Rehabilitation clinics treat people who fall after a stroke, an injury or in old age. They need a balance training treadmill: the walker stands or walks on its belt, in a harness, while the machine trips him without warning. The belt jerks forward or back, and the surface under him jumps left or right. The therapist needs a console, a measure of where the walker's weight acts, and free access from both sides and the rear. The walker needs a screen and something to hold.

The clinic's ceiling can't carry a harness. The floor is level C20/25 concrete, 160 mm thick, and may be drilled. The maker builds medical and light machinery. It cuts, forms, welds, machines and coats metal, plastics and wood, and buys castings, mouldings, extrusions, printed parts, electronics and standard components.

| Need | Target or limit |
|---|---|
| Volume | 60 a year |
| Walker | 135 kg |
| Walking surface | at least 1,250 x 500 mm |
| Belt speed | at least 7 km/h |
| Sideways jump, with walker | at least 150 mm each way, 0.7 m/s, 9 m/s², every 5 s |
| Fall into the harness | 5.3 kN, plumb or leaning 30° to the rear or a side |
| Runaway of the sideways drive | caught without damage |
| Pull on a hand hold | 700 N |
| Floor space, movement included | 2.6 x 2.2 m |
| Height | 2.8 m |
| Step up | at most 340 mm |
| Mass | at most 550 kg |
| Opening between moving and fixed structure at shoe level, in a jump | at most 35 mm |
| Emergency stop | at rest within 0.5 s; IEC 60204-1, category 1 |
| Supply | 230 V, 16 A |
| Electromagnetic compatibility | IEC 60601-1-2 |

The designer's answer:

**What the trips and falls ask**

Two cases size the machine. In a jump, the drive must throw platform and walker sideways at 9 m/s². In a fall, 5.3 kN, four times the walker's weight, pulls on a rope that may lean 30°. A third follows from the first: a shift drive that runs away must be caught.

**What moves, and what stands still**

I could move only the belt inside a fixed surround. A 150 mm jump would then open a slot that wide beside the walker's foot. So the whole platform moves, covers included. It is 1,560 wide and sweeps 1,992 even in a runaway.

The harness support stays on the floor frame, where its mass needn't be thrown about. A four-post gantry would have to straddle the sweep, with posts where the therapist stands. I choose an arch whose two legs rise at the front and curve over the belt. The console and electrics fit between them.

**An arch that hangs over from one end**

The rear eye hangs 1,385 behind the legs. With the rope leaning to the rear, each leg bears (4.59 kN x 1.385 m + 2.65 kN x 2.15 m) / 2 = 6.0 kN m just above its gusset. A rolled tube 80 x 40 x 6 has a section modulus of 22,400 mm³, which gives 270 MPa. A 4 wall would reach 370, over the yield of S355.

The legs part at 1,259 above the floor, so that the arch can be carried in. A bar 60 x 25 joins each pair and bears 4.4 kN m / 15,000 mm³ = 290 MPa, hence 42CrMo4. Set screws jack it tight inside the rolled tubes.

The base spars, 60 x 60 x 8 in S355, see up to 6.3 kN m, or 275 MPa. The machine's weight can't hold a sideways fall. I estimate up to 14 kN of lift on one front foot, so a bonded M12 anchor of 30 kN passes through each of six hollow levelling feet.

**Throwing the platform**

The platform is estimated at 215 kg, 350 with the walker. At 9 m/s² that is 3.15 kN. A toothed belt on a pulley of 30 radius would need 95 N m, and so a gearbox. A ball screw of lead 10 needs 5.6 N m at 90 % efficiency, plus about 2.9 for the turning parts (estimated at 5.2e-4 kg m²). The 1.8 kW servo peaks at 11.1 N m. Four 0.08 s ramps in 5 s average 2.1 N m, against 3.5 rated.

At 5,000 rpm, lead 10 gives 0.83 m/s. Lead 5 would stop at 0.42, and lead 20 would need 12.6 N m.

Two size 25 profile rails, 1,160 apart, carry four blocks. They must hold upward too: a person stepping on at 700 from the middle tips the platform with 640 N m, against 450 from its own weight.

**Catching a runaway**

Jumps end at 180, switches trip at 185, and a hydraulic shock absorber touches at 190. The turning parts act like 205 kg more, so the moving mass is 555 kg. It brings 193 J, and a motor still pushing with 6.27 kN over the 23 stroke adds 144. The absorber takes 370. A plain spring of that stroke would peak at 29 kN and throw the walker back.

This is why the carriage is welded from aluminium tube. In steel the same tubes would add about 95 kg and 33 J, the absorber's whole margin.

**Belt and deck**

A 2.5 kW gear motor drives the front roller through a toothed belt, 30 to 45 teeth. Its 60 N m peak becomes 86 at the roller, or 1.7 kN at the belt, more than the walker's weight. At 750 rpm the belt runs 9.4 km/h. Both rollers are crowned tubes of 100. The belt slides on waxed phenolic over a 25 MDF board, held by six rubber mounts and a steel bearer at each end.

Only the belt frame stands on the four load cells. The covers rest on the carriage, so a foot there doesn't disturb the reading. The cells stand beside the cross beams. On top of them, they would lift the rear hump from 302 to 343 and miss the step limit.

**Shoes near the moving edge**

The skirts end 25 above the floor. Fixed wings beside the legs end 570 off the middle. A sprung shutter on each side fills the way behind them, and the base pushes it back in a jump. At 180 of travel, 19 opens beside the wing.

**How the pieces are made**

Sixty a year suits sawn tube, laser-cut plate and welding, with no moulds or dies of their own. Welding distorts, so the seats for rails, blocks and screw are milled afterwards, and a ground shim lines up the ball nut. The platform's covers are 3 mm aluminium, rolled and folded; the treads over the rollers are steel, 4 and 5 thick. The cut edges of both must be rounded to 0.5 before coating, since a sharp one would cut a hand and wear through its powder. This rounding isn't in the model yet. The screw's housings are milled from bar. The steel frames and the covers are powder coated, with seats and earth points masked.

Guides, screw, bearings, motors, absorbers, load cells, screens, harness, rope and eyes are bought. The eyes hold 750 kg in any direction.

**Power, signals and stopping**

Drives, filter, contactor and computer sit on a tray between the legs. A drag chain of radius 100 lies on its side and takes motor, encoder, signal and earth leads to the platform. Surge arrays guard the signal pair at both ends.

The stop button works through a two-channel relay: the drives brake at once, and torque goes off after 0.6 s. The same chain opens when the walker's weight leaves the belt.

The console's button faces the therapist, and even one in the panel toward the walker would lie some 800 before his chest, beyond his arm. So a cord 1,400 long runs from his chest strap to a key in that panel. A tug with either hand draws the key, which opens both channels of the stop circuit. The cord lets him drift about 550 back before it draws the key by itself. That can be too late to keep him from the belt's end, some 300 farther: from 9.4 km/h the belt runs on by 2.6 m/s x 0.4 s / 2 = 0.52 m while it brakes. There the harness must hold him.

**Building and servicing**

The base is levelled and anchored first, then come rails and screw, stand, arch and electrics. The carriage is lowered on with its absorbers, followed by load cells, belt frame, rollers and deck. Side covers and wing lids go on near the end, because the feet are reached under them. For a new belt, the deck and its bearers unscrew, and both axles lift out of open slots.

**Check against the brief**

- Volume: met; the pieces need drilling jigs, but no moulds or dies.
- Walker: met for the slide's drive and the harness, which is rated for 140 kg. The deck's sag at its ends is to be tested.
- Walking surface: met, 1,399 x 560.
- Belt speed: met, 9.4 km/h. The sharpness of its jerks is to be tested.
- Jump: met by calculation, 180 each way, 0.83 m/s, 8.5 of 11.1 N m at 9 m/s².
- Fall: met by calculation for the legs, splices and base spars while the rope is plumb or leans to the rear; the spars come closest, at 275 of 355 MPa. Leaning to a side, it also twists the arch. That, and the hold of the rope's anchor on its beam, with the eye 135 off its one M12 bolt, are to be tested under the full 5.3 kN.
- Runaway: 337 of 370 J; to be tested. It slows the walker at 15 m/s² on average, harder than any jump, and loads the coupling to about its rated 17 N m.
- Hand hold: met by calculation, about 45 MPa in the rail, whose 304 steel yields at 205.
- Floor space and height: met, 2.36 x 1.99 m and 2.51 m. The isolating transformer stands apart and isn't counted.
- Step: met, 302 at the highest tread.
- Mass: estimated at 400 to 460 kg; to be weighed.
- Opening: met, 19 beside the wing in a jump, and at most 32 between the lower edges and the floor, as long as levelling raises the machine by no more than 3. A runaway opens 55 beside the wing.
- Stop: designed for 0.4 s on the belt and 0.1 on the shift; to be tested. The walker can't reach the console's button, and has the cord on his chest instead, in the same stop circuit.
- Supply: to be tested. The motors' ratings add up to 4.3 kW against 3.7, and the design relies on their peaks being short. The mean draw from one jump to the next has to be worked out before release.
- Electromagnetic compatibility: to be tested. A discharge briefly puts some 26 V on the signal pair, over the transceivers' steady limit. Both boards need transceivers rated for such a pulse, or resistors between them and the surge arrays.

One more weak spot. The rear axle's tension bolts run beside the plates that hold them, which may yield at the belt's peak pull; this needs a test. First the plates' bending must be calculated, and if it passes the 235 MPa of their steel, they must be thicker than 6.

design.py (build123d, millimetres) builds the pieces and their assembly, and ends with product, the parts list, where each made piece names the folder of its shop programs. Its other words: bodies: what moves as one, the first standing still; joins: how the copies of a body hold; joints: a tree, each at 0 in the pose drawn; stops: copies that meet at the end of a range; couples: gears, screws, belts and cables; followers: pushed along until they touch; springs: their two ends; cables: drawn only; order: each copy with the way it comes from, and how far; show: about six seconds of the product at work; bends: pressed aside as the other moves; carries: the load of its use; yearly: how many are made in a year; spec: the ratings, loads, sizes and flows of such a product; drives: what moves each axis; tools: tool points with their payload; unit: two parts of one bought reducer or screw. Part 1 of 6:

FILE: design.py
"""Balance training treadmill: a belt on a platform that jumps sideways, under a harness arch with the console in its foot.

x runs from the legs' front face to the rear, z up from the floor; the walker's left is -y.
"""
import math
from functools import cache

from build123d import *


X, Y, Z = Vector(1, 0, 0), Vector(0, 1, 0), Vector(0, 0, 1)
LEFT, RIGHT = SIDES = (-1, 1)
LOW, HIGH = (Align.CENTER, Align.CENTER, Align.MIN), (Align.CENTER, Align.CENTER, Align.MAX)


def sin(angle):
    return math.sin(math.radians(angle))


def cos(angle):
    return math.cos(math.radians(angle))


def tan(angle):
    return math.tan(math.radians(angle))


# Threads and standard parts.
# On the platform, the base and the arch, screws without a lock nut are set with medium threadlocker
PITCH, FINE = {3: 0.5, 4: 0.7, 5: 0.8, 6: 1, 8: 1.25, 10: 1.5, 12: 1.75, 16: 2, 24: 1.5}, (24,)  # ISO 261 coarse, and fine for the feet
TAP_DRILL = {3: 2.5, 4: 3.3, 5: 4.2, 6: 5, 8: 6.8, 10: 8.5, 12: 10.2, 16: 14, 24: 22.5}
CLEAR = {3: 3.2, 4: 4.5, 5: 5.5, 6: 6.6, 8: 9, 10: 11, 12: 13.5}  # ISO 273
CAP_HEAD = {4: 7, 5: 8.5, 6: 10, 8: 13, 10: 16, 12: 18}  # ISO 4762
HEX_HEAD = {8: (13, 5.3), 10: (16, 6.4)}  # ISO 4017: across flats, height
HEX_KEY = {3: 2.5, 4: 3, 5: 4, 6: 5, 8: 6, 10: 8, 12: 10}
NUT = {3: (5.5, 2.4), 4: (7, 3.2), 5: (8, 4.7), 6: (10, 5.2), 10: (16, 8.4), 12: (18, 10.8), 24: (36, 12)}  # ISO 4032, and ISO 4035 for the feet: across flats, height
WASHER = {6: (6.4, 12, 1.6), 8: (8.4, 16, 1.6), 12: (13, 24, 2.5)}  # ISO 7089
SUNK_HOLE, SUNK_HEAD = 4.8, 8.96  # for ISO 10642 M4
CLINCH_HOLE, CLINCH_PRESS = 7.4, 0.08  # for a flush clinch nut M4; its head and undercut sink into the sheet
HEAD_ROOM = 18  # the head of an ISO 4762 M10 passes
LUG_T = 0.8  # a ring terminal's tongue
TOOTHED = (5.3, 10, 0.6)  # DIN 6798 A under each earth lug, pressed flat
STUD_HOLE = 5  # for a flush clinch stud M5
BUTTON_HOLE = 22.3  # IEC 60947-5-1 panel hole

# Axes
STROKE, OVERRUN = 190, 26  # of the platform to each side, as far as the buffers, and on for their stroke and the frames' give in a runaway; a jump goes 180 at most
BELT_TOP, BELT_W, BELT_T = 280, 560, 2  # the width is that between the edge strips
BELT_EDGE, V_GUIDE, GUIDE_PLAY = 10, (6, 3, 4), 1.5  # under each strip the belt has a K6 guide, which runs against the rollers' ends and in the deck's grooves
BELT_FROM, BELT_TO = 611, 2010  # the open stretch
ROLLER_D, FRONT_ROLLER_X, REAR_ROLLER_X = 100, 535, 2075
ROLLER_Z = BELT_TOP - BELT_T - ROLLER_D / 2

# Base frame. A tube is (width, height, wall, corner radius)
BASE_TUBE, SPAR, SIDE_TUBE, BASE_Z = (60, 60, 3, 5), (60, 60, 8, 12), (60, 60, 5, 8), 42  # spars and corners bear the arch's 6 kN m each, as far as the middle feet
BASE_FRONT_X, FRONT_TUBE_Y, SILL_X, BASE_Y, BASE_END_X = 34, 380, 200, 515, 2000  # centre lines
SPAR_Y, SPAR_TO = 340, 485  # the base stays narrow where the front panel and its shutters pass
BASE_TOP, BASE_FLOOR, BASE_IN = BASE_Z + BASE_TUBE[1] / 2, BASE_Z - BASE_TUBE[1] / 2, BASE_Y - BASE_TUBE[0] / 2
SPAR_FROM, SIDE_FROM = BASE_FRONT_X + BASE_TUBE[0] / 2, SPAR_TO + BASE_Y - SPAR_Y
SILL_Y = SPAR_Y - SPAR[0] / 2
FOOT_LUG, FRONT_LUG, LUG_END, LUG_Z = (38, 50, 20), (65, 80, 20), 25, 22  # the feet's lugs: reach to the tapped hole, width and height
FOOT_D, FOOT_SEAT, FOOT_SCREW, FOOT_H, FOOT_KEY, FOOT_BORE = 60, 9, (12, 62), 72, 19, 14.5  # steel feet with a hollow levelling screw
FLOOR_ANCHOR_H = 90  # an M12 anchor through each foot holds the base down: a fall lifts a front foot with 14 kN, and presses a middle one with 13
FRONT_FOOT_X, SIDE_FOOT_X = 175, (800, 1960)  # under the wings' lids, and under the side covers between two stringers
RAIL_X, RAIL_BEAM, RAIL_PAD = (720, 1880), (80, 40, 4, 6), (30, 8)
RAIL_W, RAIL_SHOULDER = 23, 4  # the rails' seats and shoulders are milled together on the welded base
RAIL_L, RAIL_PITCH, RAIL_HOLES, RAIL_H, BLOCK_H, BLOCK_HOLES, BLOCK_Y = 960, 60, 16, 22, 40, 35, 215  # size 25 guides
RAIL_Z = BASE_FLOOR + RAIL_BEAM[1] + RAIL_PAD[1]
BED_TUBE, BED_T, BED_FROM, BED_TO = (100, 30, 3, 5), 10, -455, 260  # under the ball screw
BED_TOP = BASE_FLOOR + BED_TUBE[1] + BED_T
BUFFER_X, BUFFER_Z, BUFFER_PAD, BUFFER_PAD_Z = 1220, BASE_TOP, (60, 76, 12), 20  # the carriage's buffers land on a steel pad on each side tube
LIMIT_T, LIMIT_REACH, LIMIT_FOOT, LIMIT_SCREWS, LIMIT_GAP = 3, 86, 26, 30, 2  # end switches, tripped 5 before the buffers
CLIP_X, SPAR_CLIP_X, CLIP_IN, SILL_CLIP_Y, CLIP_ARM = (740, 960), 462, 11, 120, 18  # cable clips on side tubes, spars and sill
CLIP_Y = BASE_Y - CLIP_IN
CHAIN_X, CHAIN_W, CHAIN_H, CHAIN_R, CHAIN_RUN = 860, 50, 24, 100, 135  # the drag chain lies on its side, and bends the motor's lead at ten diameters
CHAIN_SCREWS, CHAIN_TONGUE, CHAIN_T, CHAIN_END, CHAIN_END_LUG, CHAIN_LUG_T, CHAIN_END_SCREWS = 34, 45, 1.5, 40, 16, 11, 22
TROUGH_LIP, TROUGH_PLAY, TROUGH_T, TROUGH_Z = 16, 4, 2, 56
TROUGH_WINDOW_W, TROUGH_WINDOWS = 160, ((-465, 65), (385, 465))  # its floor is open between the runs where the chain's bend never comes
CHAIN_FLOOR = TROUGH_Z + TROUGH_T
CHAIN_Z, CHAIN_FIXED_X = CHAIN_FLOOR + CHAIN_W / 2, CHAIN_X + 2 * CHAIN_R

# Shift drive
SCREW_X, SCREW_Z, SCREW_D, LEAD, SCREW_L, SHOULDER_Y = 1323, 100, 25, 10, 560, 130  # ball screw
COLLAR_D, COLLAR_L = 28, 12  # the shoulder for the fixed bearings
JOURNAL_D, JOURNAL_L, DRIVE_END_D, DRIVE_END_L = 20, 42, 17, 25
THRUST_BEARING = (20, 47, 14)  # 7204 B and 6204: bore, outside, width
AXIS_H = SCREW_Z - BED_TOP
HOUSING_W, HOUSING_L, HOUSING_Y, HOUSING_NECK, HOUSING_SEAT = 100, 127, 128, 38, 30  # drive housing
POCKET_W, POCKET_FROM, POCKET_TO, POCKET_FLOOR, POCKET_R, COUPLING_HOLE = 56, 36, 107, 26, 11, 44  # room for the coupling
HOUSING_BOLT_X, HOUSING_BOLT_Y, HOUSING_GRIP, HOUSING_DOWELS = 40, (17, 92), 71, ((-20, 17), (20, 117))
CAP_D, CAP_T, CAP_SPIGOT, CAP_BORE, CAP_PCD, CAP_GAP = 76, 10, 2.3, 30, 60, 0.3  # the cap bears on the outer rings, and its flange stands off
TAIL_L, TAIL_H, TAIL_Y = 25, 80, -450  # tail housing
NUT_Y, NUT_D, NUT_FLANGE, NUT_PCD, NUT_ANGLES = -128, 40, 12, 51, (0, 45, 135, 180, 225, 315)  # DIN 69051 ball nut
BRACKET_SEAT, BRACKET_OUT, BRACKET_L, BRACKET_H, BRACKET_BOLTS, BRACKET_GRIP = 40, 35, 60, 80, (30, 60), 61  # nut bracket
TONGUE_W, TONGUE_H, TONGUE_R, TONGUE_PLAY = 50, 7, 5, 0.03  # its tongue lies in the pad's upright slot, whose shoulders take the thrust
SHIM_T = 3  # ground to the gap behind the bracket, which lines the nut up in x; the slot gives it z
DOWEL_DEPTH, CAP_THREAD, MOTOR_THREAD, NUT_THREAD = 9, 12, 13, 15  # depths of blind holes
COUPLING_D, COUPLING_HUB, COUPLING_JAW, COUPLING_Y = 40, 25, 16, 174
SHIFT_SERVO = dict(side=90, length=221, gear=0, flange=10, pilot=80, pilot_h=3, pcd=100, screw=6, shaft=16, reach=40)

# Carriage
CROSS_BEAM, BEAM_X, BEAM_Y = (80, 40, 5, 0), (RAIL_X[0], BUFFER_X, RAIL_X[1]), 771
SADDLE_T, SADDLE_W, SADDLE_BACK, SADDLE_OUT = 12, 154, 45, 85
SEAT_FROM, SEAT_DROP = 45, 1  # the cell's seat; it and the block's are milled on the welded carriage
SADDLE_Z = RAIL_Z + BLOCK_H
BEAM_Z = SADDLE_Z + SADDLE_T
BEAM_TOP = BEAM_Z + CROSS_BEAM[1]
STRINGER, INNER_Y, OUTER_Y, INNER_FROM, STRINGER_TO = (40, 120, 4, 0), 380, 660, 280, 2275
MIDDLE_STRINGER, MIDDLE_Y, REAR_TIE, REAR_TIE_X = (30, 120, 3, 0), 517, (40, 30, 4, 0), 2170  # under the covers, where feet land
DUST_ROOF, ROOF_FROM, ROOF_SCREW_X, ROOF_SCREW_Y = (160, 700, 2), 1230, 1245, (-300, -100, 100, 300)  # over the ball screw; the cross beams cover the rails
BEAM_CLIP, CARRIAGE_EARTH = (750, -125), (330, 215)  # for the belt motor's leads at (x, y), and the covers' earth at (x, z)
PLATE_T, HANGER_Z = 6, 40  # hangers, stringer caps and chain arm
NUT_PAD, PAD_SHOULDER, PAD_RISE = (80, 92, 20), 8, 4
STRIKER, STRIKER_BORE, STRIKER_LEAD = (CROSS_BEAM[0], 2 * (BEAM_Z - BUFFER_Z), 50), 46, 1  # a solid block under the middle beam carries each buffer
BUFFER_D, BUFFER_PITCH, BUFFER_L, BUFFER_BODY, BUFFER_END = 45, 1.5, 145, 95, (42, 5)  # the buffers are hydraulic shock absorbers M45 x 1.5
BUFFER_STROKE, BUFFER_ROD, BUFFER_HEAD_D = 23, (14, 50), 35  # at the end of its stroke the head seats on the body
BUFFER_H, BUFFER_RING = 70, (57, 9.5)  # two lock rings set how far each stands out of its striker, and take up the welded frames' scatter
CELL, CELL_OUT, CELL_Y, CELL_HOLES, CELL_LOAD, CELL_RELIEF = (130, 32, 32), 62, 200, (15, 40), 110, 3  # load cells
CELL_X, CELL_Z = (RAIL_X[0] - CELL_OUT, RAIL_X[1] + CELL_OUT), BEAM_Z - SEAT_DROP
CUSHION_D, CUSHION_H, CUSHION_RUBBER, CUSHION_STUD = 40, 19, 5, 18  # a layer of rubber keeps moments and the frames' mismatch off each cell

# Belt unit
CHANNEL, FRAME_Y, CHANNEL_FROM, CHANNEL_TO = (70, 50, 5), 336, 600, 2000
FRAME_Z = CELL_Z + CELL[2] + CUSHION_H
FRAME_TOP = FRAME_Z + CHANNEL[0]
TIE, TIE_X = (40, 30, 2, 4), (1000, 1700)
CHEEK_T, CHEEK_LAP, CHEEK_TOP, SLOT_PLAY = 6, 100, 258, 0.3
SHELF_FROM, SHELF_TO, SHELF_Z, SHELF_T = 305, 475, 100, 8  # the belt motor's shelf
TENSION_X, TENSION_Y, TENSION_LUG, TAKE_UP = 2130, 322, (32, 40, 8), 22
MOUNT_X, MOUNT_Y, MOUNT_D, MOUNT_H = (960, 1300, 1640), 300, 25, 20  # rubber mounts
BEARER, BEARER_X = (40, MOUNT_H, 3, 5), (620, 1980)  # under the board's ends, which the patient bends by under 2 at the lips; they unscrew for a new belt
BOARD_FROM, BOARD_TO, BOARD_T, BOARD_SINK, FACING_T = 598, 2018, 25, 12, 1  # the belt slides on a waxed phenolic facing
DECK_Y, STRIP_W, STRIP_T, STRIP_PITCH = 315, 35, 3, 430
PACKER_W, PACKER_T, GUIDE_GROOVE = 21, 4, (9, 4)  # a packer lifts each strip 1 over the belt's edge
TUBE_L, TUBE_BORE, TUBE_EDGE, HUB_D, HUB_PRESS, HUB_SEAT, HUB_L, HUB_BORE = BELT_W, 90, 1, 92, 0.09, 25, 43, 44  # rollers
HUB_NECK = 90  # the belt's guides pass over it
CROWN, CROWN_L = 0.5, 120  # the rollers taper toward their ends, which keeps the belt in the middle
BOSS_D, BOSS_L, PULLEY_PCD, PULLEY_THREAD = 64, 33, 78, 14  # the drive hub's seat for the large pulley
ROLLER_BEARING, SEAT_PRESS = (25, 52, 15), 0.012  # 6205, in an M7 seat
AXLE_D, AXLE_END_D, REAR_AXLE_Y, GROOVE_D, GROOVE_W = 32, 20, 345, 23.9, 1.3  # grooves to DIN 471
END_PLAY = 0.3  # at the axles' left shoulders
AXLE_SHIM, AXLE_SHIMS = (20, 28, 2), 2  # the front axle lies against the right cheek; DIN 988 rings, picked to suit, fill the welded frame's 1 to 7 on the left
AXLE_LUG, AXLE_CLAMP_H, AXLE_SCREWS = (48, 12, 16), 10, 32  # the front axle's ends are clamped from above
HUB_Y = TUBE_L / 2 - HUB_SEAT + HUB_L
TOOTH_PITCH, MOTOR_TEETH, ROLLER_TEETH, DRIVE_BELT_TEETH, DRIVE_BELT_W = 8, 30, 45, 75, 30  # round teeth, 8M; the peak torque pulls with 1.6 kN
MOTOR_R, PULLEY_R = (teeth * TOOTH_PITCH / (2 * math.pi) for teeth in (MOTOR_TEETH, ROLLER_TEETH))
CENTRES = 150
for _ in range(5):  # the centre distance at which the toothed belt is tight
    WRAP = math.asin((PULLEY_R - MOTOR_R) / CENTRES)
    CENTRES = (DRIVE_BELT_TEETH * TOOTH_PITCH - MOTOR_R * (math.pi - 2 * WRAP) - PULLEY_R * (math.pi + 2 * WRAP)) / (2 * math.cos(WRAP))
MOTOR_Y, MOTOR_Z, MOTOR_BRACKET_T, MOTOR_FOOT = 274, 190, 8, (160, 115)
MOTOR_SLOTS, MOTOR_SLOT, MOTOR_SLOT_Y = (124, 60), (10, 8.4), 70  # four slots beside the motor guide its bracket
JACK_EAR, JACK_EAR_X = (52, 40, 10), 58  # a bolt behind the toothed belt draws the bracket forward, to 0.9 kN in each run
MOTOR_X = FRONT_ROLLER_X - math.sqrt(CENTRES**2 - (ROLLER_Z - MOTOR_Z) ** 2)
GUARD_TO, GUARD_TOP, GUARD_SCREWS = 505, 268, ((340, 122), (440, 122))  # round the toothed belt
BELT_SERVO = dict(side=100, length=350, gear=110, flange=12, pilot=95, pilot_h=6, pcd=115, screw=8, shaft=22, reach=57)  # IEC FF115 flange

# Platform covers
COVER_T, COVER_BEND, COVER_TOP, COVER_FLOOR, COVER_FROM, COVER_TO = 3, 4, 275, 25, 245, 2295
COVER_IN, COVER_OUT, COVER_R, NOSE_R, UNDERCUT_R = 322, 780, 80, 75, 170
COVER_NOTCH = 506  # the covers pass outside the front plate's screws, so that each slides off alone for the feet under it
SEAM_FROM, SEAM_TO = (2140, 361), (2288, 534)  # between side cover and rear panel
# The carriage is drilled and tapped for the covers, panels and plate after welding, spotted through their own holes
OUTER_SCREW_X, INNER_SCREW_X, REAR_SCREW_X, SKIRT_SCREW_Z = (300, 850, 1200, 1400, 1740, 1940, 2190), (770, 1250, 1740, 1940), (2190, 2250), 130
FRONT_SCREW_Z, PLUG_D = (180, 245), 25
FLANGE_W, FLANGE_Y, WEDGE_Y = 27, 405, 548  # the front panel's lower flange; its top rises to the front plate and shuts the way to the toothed belt
SKIRT_TAB, SKIRT_TAB_X, SKIRT_TAB_Z = (50, 28, 6), 2090, 44  # a screw ties each skirt's corner to the rear panel's lower edge
NOSE_TAB_Z = 165  # and one its nose to the front panel
PLATE_TOP, PLATE_FROM, PLATE_TO, PLATE_Y, PLATE_BEVEL, PLATE_LIP, PLATE_NOTCH = 297, COVER_FROM, 588, 508, 22, 45, 19.5  # front plate
PLATE_SHEET, HUMP_SHEET = (4, 8), (5, 5)  # thickness and bend: under the patient's weight their lips drop 4 and 3, and stand 5 over the belt
STEP_BAR_X, STEP_BAR_T, STEP_BELLY, STEP_BELLY_Y, REST_Y = 474, 10, 45, (230, 285), 372  # ribs under the front plate, which stand on the inner stringers
PLATE_GAP = PLATE_TOP - PLATE_SHEET[0] - COVER_TOP
REST_H = PLATE_GAP + COVER_T
PLATE_SCREW_X, PLATE_SCREW_Y = (300, 555), (470, 495)
LEDGE, LEDGE_X, SPACER_H = (285, 45, 6), sum(PLATE_SCREW_X) / 2, 22  # on the middle stringers, for the plate's screws
LEDGE_SCREWS = [(PLATE_SCREW_X[0], PLATE_SCREW_Y[0]), (LEDGE_X, PLATE_SCREW_Y[1]), (PLATE_SCREW_X[1], PLATE_SCREW_Y[0])]
PLATE_SCREWS = [(x, side * y) for side in SIDES for x, y in LEDGE_SCREWS]
HUMP_TOP, HUMP_X, HUMP_FLAT, HUMP_Y, HUMP_BEVEL, HUMP_LIP, HUMP_NOTCH, HUMP_SCREW_Y = 302, 2070, 62, 344, 25, 50, 27, 335
HUMP_TAB, HUMP_TAB_X = (36, 22), 2163

# Toe guard. The front panel's ends follow the skirts down, and a shutter on a light spring fills the way from there to the wing, so that no shoe gets between
# wing and skirt. The spar pushes it back in a jump. What opens beside the wing is 30 at most
SHUTTER_PAD, SHUTTER_PAD_X = (60, 36, 3), 290  # rubber on the spar
TOE_Y = SPAR_Y + SPAR[0] / 2 + SHUTTER_PAD[2] + STROKE + OVERRUN + 2
SHUTTER_W, SHUTTER_LAP, SHUTTER_R, SHUTTER_TRAVEL = 184, 2, 68, 182
SHUTTER_STRAP, SHUTTER_Z, SHUTTER_STUDS, SHUTTER_PLAY = 32, 124, (470, 578), 0.3  # it hangs by a slot on two bushes
BUSH_BORE, BUSH_D, BUSH_L, BUSH_FLANGE, BUSH_T, BUSH_LEAD, SHUTTER_WASHER = 5, 7, 5, 11, 1, 0.5, (7.4, 14, 0.8)
SHUTTER_EAR, SHUTTER_END = (20, 15), 14  # for the spring between the two
SPRING_WIRE, SPRING_D, SPRING_COILS, SPRING_FREE = 1, 10, 360, 380  # it pulls with 6 to 13 N
SHUTTER_X, SHUTTER_FROM = COVER_FROM + COVER_T + SHUTTER_WASHER[2], SHUTTER_STUDS[0] - SHUTTER_TRAVEL - SHUTTER_END

# Arch: the legs' centre line is an arc, and angles along it count from where it leaves the upright
LEG, LEG_Y, ARC_R, ARC_Z = (80, 40, 6, 8), 340, 3200, 270  # the wall bears 5.3 kN on a rope that leans 30 degrees at 270 MPa
ARC_X, LEG_IN, LEG_OUT = ARC_R + LEG[0] / 2, LEG_Y - LEG[1] / 2, LEG_Y + LEG[1] / 2
SEAM_ANGLE, KNEE_ANGLE, ARCH_Z, ARCH_X = 18, 41.5, 2435, 1290
TOP_TUBE, RUNG, STAND_RUNG = (LEG[1], LEG[0], 4, LEG[3]), (40, 40, 3, 5), (40, 40, 2, 3)  # a rope that leans 30 degrees sideways bends the rungs with 190 MPa
KNEE_L = (ARCH_Z - ARC_Z - ARC_R * sin(KNEE_ANGLE)) / cos(KNEE_ANGLE)
KINK_X, KINK = ARC_X - ARC_R * cos(KNEE_ANGLE) + KNEE_L * sin(KNEE_ANGLE), (90 - KNEE_ANGLE) / 2
TOP_RUNG, MID_RUNG, STAND_RUNGS = (898, 2423), (33, 12), ((11.5, 20), (14.2, 12))
SPLICE, SPLICE_L, SPLICE_SCREWS, SPLICE_HOLE = (60, 25, 6), 380, ((16.5, 17.4), (18.4, 18.8)), 12  # round-edged bars, loose in the legs' bore
JACK_ANGLE, JACK_L, JACK_KEY = 3, 40, 10  # a set screw in each end presses on the leg's front wall, and the bar's middle on the rear wall
BORE_BACK = LEG[0] / 2 - LEG[2]
SPLICE_REACH = math.degrees(math.atan(SPLICE_L / 2 / (ARC_R - BORE_BACK)))
SLEEVE, SLEEVE_HOLE = (21.3, 3.7), 21.5  # half-inch pipe through the rear beam takes its bolts' squeeze
FOOT_T, FOOT_IN, FOOT_OUT, FOOT_REAR, FOOT_BOLTS = 15, 270, 410, 222, ((23, 292), (75, 292), (200, 292), (200, 390))
GUSSET_RUN, GUSSET_T, GUSSET_TOE, WEB_OUT = 135, 8, 10, 541  # behind each leg, under the wing's lid
LEG_Z, STAND_EARTH = BASE_TOP + 2 * FOOT_T, (135, 285)
WING_T, WING_X, WING_TOP, WING_SLOPE, WING_RUN, WING_W, WING_TOE, SHEET_FLOOR = 3, 8, 300, 46, 208, 66, 20, 15
LID_FROM, LID_TO, LID_Y, LID_SCREWS, LID_THREAD = 81, 234, 326, (40, 95), 8  # the wing's sloping rear face unscrews for the foot under it, by screws
LID_SLOPE = math.degrees(math.atan2(WING_RUN * tan(WING_SLOPE), WING_RUN + WING_TOE - WING_W))
TAB, TAB_HOLE = (40, 25, 5), 10  # welded to the legs for the panels' screws
HANDRAIL_D, HANDRAIL_WALL, HANDRAIL_OUT, HANDRAIL_ANGLES, HANDRAIL_KNEE, HANDRAIL_R = 40, 2, 90, (6.5, 19.3), (460, 1010), (60, 100, 60)
PLUG_L = 25  # tapped plugs in the handrails' ends
ARM, EYE_X, SIDE_EYE_Y = (310, 40, 10), 135, 295  # rope anchor
ANCHOR_CHEEK, ANCHOR_PLAY, BRACE, BRACE_DROP, BRACE_REACH = (80, 40, 8), 0.2, (30, 8), 55, 112
CHEEK_SCREW_DROP, CHEEK_SCREW_L = 69, 12  # a screw in each cheek takes up the play on the beam
ARCH_TOP, SLEEVE_Y = ARCH_Z + LEG[0] / 2, (-SIDE_EYE_Y, 0, SIDE_EYE_Y)
BRACE_X = LEG[1] / 2 + ANCHOR_PLAY + ANCHOR_CHEEK[2]
BRACE_ANGLE = math.degrees(math.atan2(BRACE_DROP, BRACE_REACH - BRACE_X))

# Tether and harness
EYE_RING, EYE_WIRE, EYE_RISE = 42, 12, 26  # swivel ring bolts M12: mean diameter, wire, centre above the seat. A ring turns into the pull; it is one piece with its bolt
EYE_SHANK, SIDE_EYE_SHANK = 30, 100
ROPE_D, ROPE_LEAN, LINK_LEAN, GRAB_AT, GRAB_L, GRAB_RING = 11, 13, 22, 410, 54, 34
ROPE_TAIL = ((1340, 1850), (1356, 1640), (1398, 1385), (1478, 1045))
CARABINER_L, CARABINER_W, CARABINER_WIRE, GATE = 100, 50, 10, 40  # along the middle of its wire
WEBBING_W, WEBBING_T, STRAP_Y, CHEST, HIP, THIGH, THIGH_D = 45, 4, 85, (1045, 1570), (1215, 170, 1300), (1160, 1200), 166

# Console
SHEET_T, SHEET_BEND = 2, 2
HOOD_TIP, HOOD_SLOPE, HOOD_L, HOOD_UNDER, HOOD_REAR, HOOD_LAP = (-64, 1067), 50, 410, 183, 272, 21
HOOD_TOP = HOOD_TIP[1] + HOOD_L * sin(HOOD_SLOPE)
HOOD_SCREWS, HOOD_SCREW_BACK, HOOD_PLAY = (13, 15.2), -28, 0.3
SCREEN, SCREEN_BODY, SCREEN_STUDS, SCREEN_AT, STOP_AT = (470, 320, 7), (436, 286, 45), (454, 304), 195, (270, 370)
PANEL_ANGLE, PANEL_BACK, PANEL_FROM, PANEL_TO, PANEL_FLANGE, PANEL_SCREWS = 16, 42, -226, 242, 14, (-190, 200)
CORD_AT, CORD_KEY = (0, 70), 22  # the walker's pull cord: its switch on the upper panel, and how far the key stands out
COWL, COWL_R, COWL_FLOOR, COWL_SCREWS = ((145, 878), (86, 404), (470, 303)), 450, 301, (1.3, 5.6)
PLINTH_TO, PLINTH_SCREWS, INLET_AT, INLET_HOLE = 225, ((208, 132), (90, 287)), (180, 205), 24  # a key passes over the wings to the screws
FINGER_GUARD = (19, 10, 190)
FRONT_ANGLE, FRONT_SCREW_LOW, FRONT_SCREWS, FRONT_BACK = 12, 140, (5, 11.2), -38  # front cover
COVER_EARTH_Y, PLINTH_STUD, COWL_EARTH = 285, (150, 150), (110, 45)  # earth studs of the panels round the mains parts
SWITCH_ANGLE, SWITCH_Y, RESET_Y, VENT_Y, VENT_Z = 10, 244, 170, 235, 200
MONITOR, MONITOR_BULGE, MONITOR_TILT, MONITOR_PIVOT, VESA = (530, 320, 18), (360, 220, 45), 22, (70, 92), 100
POLE_X, POLE_D, PIVOT_Z, POLE_SCREWS, GROMMET_Y, GROMMET_D = 236, 35, 1500, 76, -120, 20
POLE_BAR = (40, 12)  # between the legs, under the hood's shelf
AERIAL, AERIAL_Y, SENSOR, SENSOR_Y, SENSOR_STRAP = (36, 14), -78, (44, 34, 14), (-180, -250), (64, 24, 13)  # on the shelf: the radio's aerial, and the leg sensors

# Electrics on the tray, placed by (y, z)
TRAY_X, TRAY_T, TRAY_Y, TRAY_FROM, TRAY_TO, TRAY_SCREW_Z = 48, 6, 305, 120, 720, (170, 620)
FAN_AT, FAN_HOLES, FAN_BORE = (-VENT_Y, 240), 71.5, 76
BELT_DRIVE_AT, SHIFT_DRIVE_AT, RESISTOR_AT, FILTER_AT = (-110, 240), (110, 240), (0, 240), (240, 240)
DRIVE, RESISTOR, FILTER, COMPUTER, EAR = (85, 170, 160), (40, 160, 30), (70, 120, 50), (120, 200, 45), 9
DIN_AT, DIN_L, RELAY_Y, CONTACTOR_Y, BREAKER_Y, DEVICE_H = (175, 460), 230, 100, 170, 240, 90
COMPUTER_AT, SUPPLY_AT, SUPPLY_HOLES = (-150, 640), (110, 640), (150, 50)
TRAY_EARTHS = ((185, 165, 90), (165, 142, -105), (205, 146, 10), (185, 136, -48), (-15, 680, 90))  # a screw for each lug, and the way that it points
PCB_T, PCB_CORNER, STANDOFF_H, PCB_EDGE = 1.6, 3, 10, 6
CONTROLLER, CONTROLLER_AT = (160, 100), (-190, 470)
CONTROLLER_PLUGS = {"supply": (34, 40), "computer": (18, 40), "relay": (58, -40), "belt": (41, -40), "shift": (28, -40), "amplifier": (14, -40),
                    "fan": (-46, -40), "aerial": (-61, 13)}
AMPLIFIER, AMPLIFIER_X = (130, 70), 950  # on the left outer stringer
AMPLIFIER_PLUGS = {"host": (-46, -27), "cell 1": (-29, -27), "cell 2": (-13, -27), "cell 3": (13, -27), "cell 4": (29, -27)}
CONTROLLER_HOLES, AMPLIFIER_HOLES = ([(i * (w / 2 - PCB_EDGE), j * (h / 2 - PCB_EDGE)) for i in (-1, 0, 1) for j in SIDES] for w, h in (CONTROLLER, AMPLIFIER))


# Places and shared features

def facing(at, way, x=None):
    """A place whose z axis points that way."""
    return Plane(origin=at, x_dir=x, z_dir=way).location


def along(at, way, up=Z):
    """A place whose x axis points that way."""
    return Plane(origin=at, x_dir=way, z_dir=up).location


def grid(across, high):
    return [(i * across / 2, j * high / 2) for i in SIDES for j in SIDES]


def ring(pcd, angles=(45, 135, 225, 315)):
    return [(pcd / 2 * cos(a), pcd / 2 * sin(a)) for a in angles]


def on_leg(angle, back=0, y=0):
    """On the legs' arc: z along the leg, x toward its rear face."""
    return Location((ARC_X, y, ARC_Z), (0, angle, 0)) * Pos(back - ARC_R, 0, 0)


def on_tray(y, z, lift=0):
    return facing((TRAY_X + lift, y, z), X, Y)


SLOPE = facing((HOOD_TIP[0], 0, HOOD_TIP[1]), (-sin(HOOD_SLOPE), 0, cos(HOOD_SLOPE)), -Y)  # the hood's face, y up the slope
PANEL = on_leg(PANEL_ANGLE, PANEL_BACK) * facing((0, 0, 0), X, Y)  # the upper panel's face
TAB_Y = LEG_IN - TAB[0] + TAB_HOLE


def section(tube):
    w, h, wall, r = tube
    with BuildSketch() as outline:
        if r:
            RectangleRounded(w, h, r)
            RectangleRounded(w - 2 * wall, h - 2 * wall, r - wall, mode=Mode.SUBTRACT)
        else:
            Rectangle(w, h)
            Rectangle(w - 2 * wall, h - 2 * wall, mode=Mode.SUBTRACT)
    return outline.sketch


def sawn(outline, length, start=(0, 0), end=(0, 0)):
    """Adds a length of stock along x from 0; each end is cut at (mitre, bevel)."""
    extrude(Plane.YZ.offset(-100) * outline, amount=length + 200, dir=X)
    for x, (mitre, bevel), keep in ((0, start, Keep.TOP), (length, end, Keep.BOTTOM)):
        split(bisect_by=Plane((x, 0, 0), z_dir=(1, -tan(mitre), -tan(bevel))), keep=keep)


def strip(points, t, *radii):
    """The section of a bent sheet: one face runs through the points with these radii, and the metal lies to its left."""
    with BuildSketch() as outline:
        with BuildLine():
            FilletPolyline(*points, radius=radii)
            offset(amount=t, side=Side.LEFT)
        make_face()
    return outline.sketch


def leaf(plane, points, t):
    """Adds a flat piece of sheet under the plane."""
    with BuildSketch(plane) as outline:
        Polygon(*points, align=None)
    extrude(outline.sketch, amount=t, dir=-plane.z_dir)


def fold(edge, width, angle, t, r):
    """Adds a bend along the x axis of edge, whose y points off the sheet; a positive angle folds down. Gives the flange's plane."""
    drop = t + r if angle > 0 else -r
    with BuildSketch(Plane(edge.origin - edge.z_dir * t / 2, edge.x_dir, edge.y_dir)) as end:
        Rectangle(width, t)
    revolve(end.sketch, Axis(edge.origin - edge.z_dir * drop, edge.x_dir * -math.copysign(1, angle)), abs(angle))
    return Plane(edge.location * Pos(0, 0, -drop) * Rot(-angle, 0, 0) * Pos(0, 0, drop))


def edge_at(x, y, outward):
    """The plane for a fold at this point of a sheet's outline, whose face is z = 0."""
    return Plane((x, y, 0), outward.cross(Z), Z)


def both_ways(points):
    """An outline that is symmetric about y, from its right half."""
    return [*points, *[(-x, y) for x, y in reversed(points)]]


def tapped(d, depth):
    """A blind tapped hole at the current places, drilled three pitches deeper."""
    Cylinder(d / 2, depth, align=HIGH, mode=Mode.SUBTRACT)
    Cylinder(TAP_DRILL[d] / 2, depth + 3 * PITCH[d], align=HIGH, mode=Mode.SUBTRACT)


def lead_in(d, size=0.5):
    Cone(d / 2, d / 2 + size, size, align=HIGH, mode=Mode.SUBTRACT)


def countersunk(t, hole=SUNK_HOLE, head=SUNK_HEAD):
    CounterSinkHole(hole / 2, head / 2, t + 1, counter_sink_angle=90)


def turned(points):
    """Adds the solid of an outline of (radius, z) turned about z."""
    with BuildSketch(Plane.XZ) as outline:
        Polygon(*points, align=None)
    revolve(outline.sketch, Axis.Z)


def hexagon(flats, z, height, mode=Mode.ADD):
    with BuildSketch(Plane.XY.offset(z)) as outline:
        RegularPolygon(flats / 2, 6, major_radius=False)
    extrude(outline.sketch, amount=height, mode=mode)


# Base frame: welded steel

@cache
def make_front_tube():
    with BuildPart() as tube:  # its ends lie along the wings
        sawn(section(BASE_TUBE), 2 * FRONT_TUBE_Y, (45, 0), (-45, 0))
    return tube.part


def clip_holes(*places):
    """In both faces, so that a tube serves left and right."""
    with Locations(*[(x, CLIP_ARM - CLIP_IN, s * BASE_TUBE[1] / 2) for x in places for s in SIDES]):
        Hole(4 / 2, SPAR[2] + 1)


@cache
def make_spar():
    with BuildPart() as tube:
        sawn(section(SPAR), SPAR_TO - SPAR_FROM, end=(-22.5, 0))
        clip_holes(SPAR_CLIP_X - SPAR_FROM)
    return tube.part


@cache
def make_corner_tube():
    with BuildPart() as tube:
        sawn(section(SPAR), (BASE_Y - SPAR_Y) / cos(45), (22.5, 0), (22.5, 0))
    return tube.part


LIMIT_X = BUFFER_X - CROSS_BEAM[0] / 2 - LIMIT_GAP - 20  # the end switches' brackets


@cache
def make_side_tube():
    w, _, wall, _ = SIDE_TUBE
    with BuildPart() as tube:
        sawn(section(SIDE_TUBE), BASE_END_X - SIDE_FROM, (-22.5, 0))
        with Locations(*[facing((LIMIT_X - LIMIT_FOOT - SIDE_FROM, -w / 2, s * LIMIT_SCREWS / 2), -Y) for s in SIDES]):
            Hole(4 / 2, wall + 1)
        clip_holes(*[x - SIDE_FROM for x in CLIP_X])
    return tube.part


@cache
def make_sill():
    with BuildPart() as tube:
        sawn(section(BASE_TUBE), 2 * SILL_Y)
        with Locations(*[(SILL_Y + side * (SILL_CLIP_Y + CLIP_ARM), 0, BASE_TUBE[1] / 2) for side in SIDES]):
            Hole(4 / 2, BASE_TUBE[2] + 1)
    return tube.part


@cache
def make_rail_beam():
    with BuildPart() as tube:
        sawn(section(RAIL_BEAM), 2 * BASE_IN)
    return tube.part


RAIL_SCREWS = [((k - (RAIL_HOLES - 1) / 2) * RAIL_PITCH, 0) for k in range(RAIL_HOLES)]


@cache
def make_rail_pad():
    with BuildPart() as pad:
        Box(RAIL_L, *RAIL_PAD, align=HIGH)
        with Locations((0, RAIL_W / 2)):
            Box(RAIL_L, (RAIL_PAD[0] - RAIL_W) / 2, RAIL_SHOULDER, align=(Align.CENTER, Align.MIN, Align.MIN))
        with GridLocations(RAIL_PITCH, 0, RAIL_HOLES, 1):
            Hole(6 / 2)
    return pad.part


@cache
def make_bed_tube():
    with BuildPart() as tube:
        sawn(section(BED_TUBE), 2 * BASE_IN)
    return tube.part


HOUSING_BOLTS = [(s * HOUSING_BOLT_X, y) for y in HOUSING_BOLT_Y for s in SIDES]
TAIL_BOLTS = [(s * HOUSING_BOLT_X, TAIL_L / 2) for s in SIDES]


@cache
def make_bed_plate():
    with BuildPart() as plate:
        with Locations((0, (BED_FROM + BED_TO) / 2)):
            Box(HOUSING_W, BED_TO - BED_FROM, BED_T, align=HIGH)
        with Locations(*[(x, HOUSING_Y + y) for x, y in HOUSING_BOLTS], *[(x, TAIL_Y + y) for x, y in TAIL_BOLTS]):
            Hole(8 / 2)
        with Locations(*[(x, HOUSING_Y + y) for x, y in HOUSING_DOWELS]):
            Hole(6 / 2)  # H7, for ISO 2338 dowels
    return plate.part


def foot_lug(reach, wide, high):
    """About its tapped hole; the end toward -x is welded."""
    with BuildPart() as lug:
        with Locations(((LUG_END - reach) / 2, 0)):
            Box(reach + LUG_END, wide, high)
        Hole(24 / 2)
    return lug.part


@cache
def make_foot_lug():
    return foot_lug(*FOOT_LUG)


@cache
def make_front_lug():
    return foot_lug(*FRONT_LUG)


@cache
def make_buffer_pad():
    with BuildPart() as pad:
        with BuildSketch():
            RectangleRounded(*BUFFER_PAD[:2], 6)
        extrude(amount=-BUFFER_PAD[2])
    return pad.part


FOOT_DIAGONAL = LEG_OUT - WING_X - 3  # y less x along the plates' edge, inside the wing
FOOT_OUTLINE = [(FOOT_OUT - FOOT_DIAGONAL, FOOT_OUT), (FOOT_REAR, FOOT_OUT), (FOOT_REAR, FOOT_IN), (5, FOOT_IN)]


@cache
def make_leg_pad():
    with BuildPart() as pad:
        with BuildSketch():
            Polygon(*FOOT_OUTLINE, (5, FOOT_DIAGONAL + 5), align=None)
            with Locations(*FOOT_BOLTS):
                Circle(12 / 2, mode=Mode.SUBTRACT)
        extrude(amount=FOOT_T / 2, both=True)
    return pad.part


CHAIN_HOLES = [facing((CHAIN_FIXED_X + CHAIN_H / 2, -CHAIN_TONGUE, CHAIN_Z + s * CHAIN_SCREWS / 2), -X) for s in SIDES]


@cache
def make_trough():
    """The drag chain slides on it; its high wall holds the fixed end."""
    front, rear, bend = CHAIN_X - CHAIN_H / 2 - TROUGH_PLAY - TROUGH_T, CHAIN_FIXED_X + CHAIN_H / 2 + TROUGH_T, 2 * TROUGH_T
    with BuildPart() as trough:
        with BuildSketch(Plane.XZ):
            add(strip([(front, TROUGH_Z + TROUGH_LIP), (front, TROUGH_Z), (rear, TROUGH_Z), (rear, CHAIN_FLOOR + CHAIN_W)], TROUGH_T, bend, bend))
        extrude(amount=BASE_IN, both=True)
        with Locations(*CHAIN_HOLES):
            Hole(CLEAR[3] / 2, TROUGH_T + 1)
        with BuildSketch(Plane.XY.offset(TROUGH_Z)):
            for start, end in TROUGH_WINDOWS:
                with Locations((CHAIN_X + CHAIN_R, (start + end) / 2)):
                    RectangleRounded(TROUGH_WINDOW_W, end - start, 15)
        extrude(amount=TROUGH_T, mode=Mode.SUBTRACT)
    return trough.part


@cache
def make_limit_bracket():
    with BuildPart() as bracket:
        with BuildSketch():
            add(strip([(-LIMIT_FOOT - 12, 0), (0, 0), (0, LIMIT_REACH + 16)], LIMIT_T, 2 * LIMIT_T))
        extrude(amount=LIMIT_SCREWS / 2 + 10, both=True)
        with Locations(*[facing((-LIMIT_FOOT, 0, s * LIMIT_SCREWS / 2), Y) for s in SIDES]):
            Hole(CLEAR[4] / 2, LIMIT_T + 1)
        with Locations(facing((0, LIMIT_REACH, 0), X)):
            Hole(12.5 / 2, LIMIT_T + 1)
    return bracket.part


# Shift drive: milled and turned aluminium

@cache
def make_drive_housing():
    """Along y from the bearings' end, about the screw's axis."""
    near, far = facing((0, 0, 0), -Y, X), facing((0, HOUSING_L, 0), Y, X)
    with BuildPart() as housing:
        with Locations((0, HOUSING_L / 2)):
            Box(HOUSING_W, HOUSING_L, 2 * AXIS_H)
        with BuildSketch(Plane.XY.offset(-POCKET_FLOOR)):
            with Locations((0, (POCKET_FROM + POCKET_TO) / 2)):
                RectangleRounded(POCKET_W, POCKET_TO - POCKET_FROM, POCKET_R)
        extrude(amount=AXIS_H + POCKET_FLOOR, mode=Mode.SUBTRACT)
        with Locations(near):
            Hole(THRUST_BEARING[1] / 2, HOUSING_SEAT)  # H7
            Hole(HOUSING_NECK / 2, POCKET_FROM + 4)
            lead_in(THRUST_BEARING[1])
            with Locations(*ring(CAP_PCD)):
                tapped(5, CAP_THREAD)
        with Locations(far):
            Hole(SHIFT_SERVO["pilot"] / 2, SHIFT_SERVO["pilot_h"] + 1)  # H7
            Hole(COUPLING_HOLE / 2, HOUSING_L - POCKET_TO + 6)
            lead_in(SHIFT_SERVO["pilot"])
            with Locations(*ring(SHIFT_SERVO["pcd"])):
                tapped(6, MOTOR_THREAD)
        with Locations(*[(x, y, AXIS_H) for x, y in HOUSING_BOLTS]):
            CounterBoreHole(CLEAR[8] / 2, 15 / 2, 2 * AXIS_H - HOUSING_GRIP)
        with Locations(*[(x, y, -AXIS_H) for x, y in HOUSING_DOWELS]):
            Hole(6 / 2, DOWEL_DEPTH)  # H7, for ISO 2338 dowels
            Hole(5.8 / 2, DOWEL_DEPTH + 2)
    return housing.part


@cache
def make_tail_housing():
    with BuildPart() as housing:
        with Locations((0, TAIL_L / 2, -AXIS_H)):
            Box(HOUSING_W, TAIL_L, TAIL_H, align=LOW)
        with Locations(facing((0, TAIL_L, 0), Y)):
            CounterSinkHole(THRUST_BEARING[1] / 2, THRUST_BEARING[1] / 2 + 0.5, counter_sink_angle=90)  # H7: the outer ring floats
        with Locations(*[(x, y, TAIL_H - AXIS_H) for x, y in TAIL_BOLTS]):
            CounterBoreHole(CLEAR[8] / 2, 15 / 2, TAIL_H - HOUSING_GRIP)
    return housing.part

@cache
def make_nut_bracket():
    """The nut's flange seats at y = 0."""
    with BuildPart() as bracket:
        with Locations((TONGUE_H - BRACKET_SEAT, 0)):
            Box(BRACKET_SEAT + BRACKET_OUT - TONGUE_H, BRACKET_L, BRACKET_H, align=(Align.MIN, Align.MAX, Align.CENTER))
        with BuildSketch(Plane.YZ.offset(-BRACKET_SEAT)):  # its round corners lead it into the slot
            with Locations((-BRACKET_L / 2, 0)):
                RectangleRounded(TONGUE_W - TONGUE_PLAY, BRACKET_H, TONGUE_R)
        extrude(amount=TONGUE_H)
        with Locations(facing((0, 0, 0), Y, X)):
            CounterSinkHole(NUT_D / 2, NUT_D / 2 + 0.5, counter_sink_angle=90)  # H7
            with Locations(*ring(NUT_PCD, NUT_ANGLES)):
                tapped(6, NUT_THREAD)
        with Locations(*[facing((BRACKET_OUT, y - BRACKET_L / 2, z), X) for y, z in grid(*BRACKET_BOLTS)]):
            CounterBoreHole(CLEAR[8] / 2, 15 / 2, BRACKET_SEAT + BRACKET_OUT - BRACKET_GRIP)
    return bracket.part


@cache
def make_nut_shim():
    with BuildPart() as shim:
        with BuildSketch():
            RectangleRounded(TONGUE_W - 1, BRACKET_H, TONGUE_R)
            with Locations(*grid(*BRACKET_BOLTS)):
                Circle(CLEAR[8] / 2, mode=Mode.SUBTRACT)
        extrude(amount=SHIM_T)
    return shim.part


CAP_SPIGOT_D = THRUST_BEARING[1] - 0.1


@cache
def make_bearing_cap():
    with BuildPart() as cap:
        turned([(CAP_BORE / 2, -CAP_T), (CAP_D / 2 - 0.5, -CAP_T), (CAP_D / 2, 0.5 - CAP_T), (CAP_D / 2, 0), (CAP_SPIGOT_D / 2, 0), (CAP_SPIGOT_D / 2, CAP_SPIGOT - 0.5),
                (CAP_SPIGOT_D / 2 - 0.5, CAP_SPIGOT), (HOUSING_NECK / 2, CAP_SPIGOT), (HOUSING_NECK / 2, 0), (CAP_BORE / 2, 0)])
        with Locations(*ring(CAP_PCD)):
            Hole(CLEAR[5] / 2)
    return cap.part


# Carriage: welded aluminium

SADDLE_Y = CELL_Y + (CELL_HOLES[0] + CELL_LOAD) / 2
SADDLE_BLOCK_HOLES = [(x, side * (BLOCK_Y - SADDLE_Y) + y) for side in SIDES for x, y in grid(BLOCK_HOLES, BLOCK_HOLES)]
SADDLE_CELL_HOLES = [(CELL_OUT, side * (CELL_Y + s - SADDLE_Y)) for side in SIDES for s in CELL_HOLES]


@cache
def make_saddle():
    """From the block's seat; the load cell stands toward +x. It is drilled both ways, so that it serves left and right."""
    with BuildPart() as saddle:
        with BuildSketch():
            with Locations(((SADDLE_OUT - SADDLE_BACK) / 2, 0)):
                Rectangle(SADDLE_OUT + SADDLE_BACK, SADDLE_W)
            with Locations(*SADDLE_BLOCK_HOLES):
                Circle(CLEAR[6] / 2, mode=Mode.SUBTRACT)
            with Locations(*SADDLE_CELL_HOLES):
                Circle(8 / 2, mode=Mode.SUBTRACT)
        extrude(amount=SADDLE_T)
        with Locations((SEAT_FROM, 0, SADDLE_T)):
            Box(SADDLE_OUT, SADDLE_W, SEAT_DROP, align=(Align.MIN, Align.CENTER, Align.MAX), mode=Mode.SUBTRACT)
    return saddle.part


@cache
def make_cross_beam():
    with BuildPart() as beam:
        sawn(section(CROSS_BEAM), 2 * BEAM_Y)
        with Locations(*[(BEAM_Y + side * BLOCK_Y + x, y) for side in SIDES for x, y in grid(BLOCK_HOLES, BLOCK_HOLES)]):
            Hole(12.5 / 2)  # the blocks' screws pass
        with Locations((BEAM_Y + BEAM_CLIP[1] + CLIP_ARM, RAIL_X[0] - BEAM_CLIP[0], -CROSS_BEAM[1] / 2),
                       *[(BEAM_Y + y, BUFFER_X - ROOF_SCREW_X, CROSS_BEAM[1] / 2) for y in ROOF_SCREW_Y]):
            Hole(4 / 2, CROSS_BEAM[2] + 1)
    return beam.part


@cache
def make_striker():
    """About the buffer's axis, from the face toward the pad. Its sides lie under the beam's walls; it is warmed for welding, and welded all round."""
    with BuildPart() as block:
        Box(*STRIKER, align=HIGH)
        with Locations(Pos(), facing((0, 0, -STRIKER[2]), -Z)):
            CounterSinkHole(STRIKER_BORE / 2, STRIKER_BORE / 2 + STRIKER_LEAD, counter_sink_angle=90)
    return block.part


@cache
def make_hanger():
    half = CROSS_BEAM[0] / 2
    with BuildPart() as hanger:
        with BuildSketch():
            Polygon(*both_ways([(15, HANGER_Z), (half, BEAM_Z - 10), (half, BEAM_TOP)]), align=None)
            with Locations((0, SKIRT_SCREW_Z)):
                Circle(4 / 2, mode=Mode.SUBTRACT)
        extrude(amount=PLATE_T)
    return hanger.part


OUTER_FROM = COVER_FROM + COVER_T + PLATE_T
STRINGER_Z = BEAM_TOP + STRINGER[1] / 2


@cache
def make_inner_stringer():
    w, h, wall, _ = STRINGER
    with BuildPart() as tube:
        sawn(section(STRINGER), STRINGER_TO - INNER_FROM)
        with Locations(*[(x - INNER_FROM, 0, h / 2) for x in (*INNER_SCREW_X, *REAR_SCREW_X)]):
            Hole(4 / 2, wall + 1)
        with Locations(facing((CARRIAGE_EARTH[0] - INNER_FROM, w / 2, CARRIAGE_EARTH[1] - STRINGER_Z), Y)):
            Hole(5 / 2, wall + 1)
    return tube.part


@cache
def make_middle_stringer():
    with BuildPart() as tube:
        sawn(section(MIDDLE_STRINGER), STRINGER_TO - OUTER_FROM)
    return tube.part


@cache
def make_outer_stringer():
    w, h, wall, _ = STRINGER
    with BuildPart() as tube:
        sawn(section(STRINGER), STRINGER_TO - OUTER_FROM)
        with Locations(*[(x - OUTER_FROM, 0, h / 2) for x in OUTER_SCREW_X]):
            Hole(4 / 2, wall + 1)
        with Locations(*[facing((AMPLIFIER_X + x - OUTER_FROM, -w / 2, z), -Y) for x, z in AMPLIFIER_HOLES]):
            Hole(3 / 2, wall + 1)
    return tube.part


TIE_Y = INNER_Y - STRINGER[0] / 2


@cache
def make_rear_tie():
    with BuildPart() as tube:
        sawn(section(REAR_TIE), 2 * TIE_Y)
        with Locations((TIE_Y, REAR_TIE_X - HUMP_TAB_X, REAR_TIE[1] / 2)):
            Hole(4 / 2, REAR_TIE[2] + 1)
    return tube.part


ROOF_SCREWS = [(ROOF_SCREW_X - ROOF_FROM, y) for y in ROOF_SCREW_Y]


@cache
def make_dust_roof():
    with BuildPart() as roof:
        with BuildSketch():
            RectangleRounded(*DUST_ROOF[:2], 10, align=(Align.MIN, Align.CENTER))
            with Locations(*ROOF_SCREWS):
                Circle(CLEAR[4] / 2, mode=Mode.SUBTRACT)
        extrude(amount=DUST_ROOF[2])
    return roof.part


@cache
def make_stringer_cap():
    with BuildPart() as cap:
        Box(*STRINGER[:2], PLATE_T, align=HIGH)
        with Locations(*[(0, z - STRINGER_Z) for z in FRONT_SCREW_Z]):
            Hole(5 / 2)
    return cap.part


LEDGE_Y = MIDDLE_Y - MIDDLE_STRINGER[0] / 2


@cache
def make_plate_ledge():
    """From the middle of its welded edge."""
    with BuildPart() as ledge:
        Box(*LEDGE, align=(Align.CENTER, Align.MAX, Align.MAX))
        with Locations(*[(x - LEDGE_X, y - LEDGE_Y) for x, y in LEDGE_SCREWS]):
            Hole(4 / 2)
    return ledge.part


@cache
def make_nut_pad():
    """From the slot's floor, between the screws."""
    length, wide, t = NUT_PAD
    with BuildPart() as pad:
        with Locations((0, PAD_RISE, PAD_SHOULDER)):
            Box(length, wide, t + PAD_SHOULDER, align=HIGH)
            Box(TONGUE_W, wide, PAD_SHOULDER, align=HIGH, mode=Mode.SUBTRACT)  # H7
        with Locations(*grid(*BRACKET_BOLTS)):
            Hole(8 / 2)
    return pad.part


CHAIN_END_HOLES = [(-(CHAIN_H + CHAIN_END_LUG) / 2, (s * CHAIN_END_SCREWS - CHAIN_END) / 2) for s in SIDES]


@cache
def make_chain_arm():
    """About the chain's moving end."""
    root = RAIL_X[0] + CROSS_BEAM[0] / 2 - CHAIN_X
    with BuildPart() as arm:
        with BuildSketch():
            Polygon((root, -CHAIN_END - 25), (0, -CHAIN_END), (0, 0), (root, 25), align=None)
            with Locations(*CHAIN_END_HOLES):
                Circle(CLEAR[5] / 2, mode=Mode.SUBTRACT)
        extrude(amount=PLATE_T)
    return arm.part


# Belt unit: welded steel frame, rollers and deck

@cache
def make_channel():
    """Its back lies on z = 0, and +y is up."""
    high, wide, wall = CHANNEL
    with BuildSketch() as outline:
        Rectangle(high, wide, align=(Align.CENTER, Align.MIN))
        with Locations((0, wall)):
            Rectangle(high - 2 * wall, wide, align=(Align.CENTER, Align.MIN), mode=Mode.SUBTRACT)
    with BuildPart() as channel:
        sawn(outline.sketch, CHANNEL_TO - CHANNEL_FROM)
        for places, d in ((MOUNT_X, CLEAR[6]), (BEARER_X, 6)):
            with Locations(*[facing((x - CHANNEL_FROM, high / 2, FRAME_Y - MOUNT_Y), Y) for x in places]):
                Hole(d / 2, wall + 1)
        for side, d in ((-1, CLEAR[10]), (1, HEAD_ROOM)):  # the cushion's screw, and the way to it
            with Locations(*[facing((x - CHANNEL_FROM, side * high / 2, FRAME_Y - CELL_Y - CELL_LOAD), Y) for x in CELL_X]):
                Hole(d / 2, wall + 1)
    return channel.part


@cache
def make_tie():
    with BuildPart() as tube:
        sawn(section(TIE), 2 * FRAME_Y)
    return tube.part


@cache
def make_bearer():
    with BuildPart() as tube:
        sawn(section(BEARER), 2 * DECK_Y)
        with Locations(*[(DECK_Y + side * MOUNT_Y, 0) for side in SIDES]):
            Hole(CLEAR[6] / 2)
    return tube.part


@cache
def make_front_cheek():
    """About the axle, which drops into its slot. The post at its front carries the lug for the motor's jack bolt."""
    lap, low, top, slot, post = CHANNEL_FROM + CHEEK_LAP, SHELF_Z, CHEEK_TOP, AXLE_END_D + SLOT_PLAY, MOTOR_Z + TENSION_LUG[1] / 2 + 5
    outline = [(SHELF_FROM - 5, low), (SHELF_TO + 5, low), (SHELF_TO + 65, FRAME_Z), (lap, FRAME_Z), (lap, FRAME_TOP), (CHANNEL_FROM, FRAME_TOP),
               (FRONT_ROLLER_X + 40, top), (FRONT_ROLLER_X - 40, top), (SHELF_TO - 50, low + 50), (SHELF_FROM + 55, low + 50), (SHELF_FROM + 25, post), (SHELF_FROM - 5, post)]
    with BuildPart() as cheek:
        with BuildSketch():
            Polygon(*[(x - FRONT_ROLLER_X, z - ROLLER_Z) for x, z in outline], align=None)
            with Locations((0, 30)):
                SlotCenterToCenter(60, slot, rotation=90, mode=Mode.SUBTRACT)
            with Locations(*[(x - FRONT_ROLLER_X, z - ROLLER_Z) for x, z in GUARD_SCREWS]):
                Circle(5 / 2, mode=Mode.SUBTRACT)
        extrude(amount=CHEEK_T / 2, both=True)
    return cheek.part


@cache
def make_rear_cheek():
    """About the axle, which drops in at the front of its slot and is drawn back."""
    lap, end, slot = CHANNEL_TO - CHEEK_LAP, TENSION_X + TENSION_LUG[2] + 7, ROLLER_BEARING[0] + SLOT_PLAY
    outline = [(lap, FRAME_Z), (REAR_ROLLER_X, FRAME_Z), (end, FRAME_Z + 35), (end, CHEEK_TOP), (CHANNEL_TO + 10, CHEEK_TOP), (CHANNEL_TO - 15, FRAME_TOP), (lap, FRAME_TOP)]
    with BuildPart() as cheek:
        with BuildSketch():
            Polygon(*[(x - REAR_ROLLER_X, z - ROLLER_Z) for x, z in outline], align=None)
            SlotCenterToCenter(2 * TAKE_UP, slot, mode=Mode.SUBTRACT)
            with Locations((-TAKE_UP, 0)):
                Rectangle(slot, 60, align=(Align.CENTER, Align.MIN), mode=Mode.SUBTRACT)
        extrude(amount=CHEEK_T / 2, both=True)
    return cheek.part


@cache
def make_tension_lug():
    with BuildPart() as lug:
        with Locations((FRAME_Y - TENSION_Y - TENSION_LUG[0] / 2, 0)):
            Box(*TENSION_LUG, align=HIGH)
        Hole(CLEAR[10] / 2)
    return lug.part


MOTOR_BOLTS = [(MOTOR_X + x, MOTOR_Y - MOTOR_SLOT_Y + y) for x, y in grid(*MOTOR_SLOTS)]
SHELF_EARTHS = [(SHELF_TO - 20, -150), (SHELF_TO - 20, -180)]
SHELF_WINDOWS, SHELF_WINDOW = (-210, 0, 210), (90, 180)
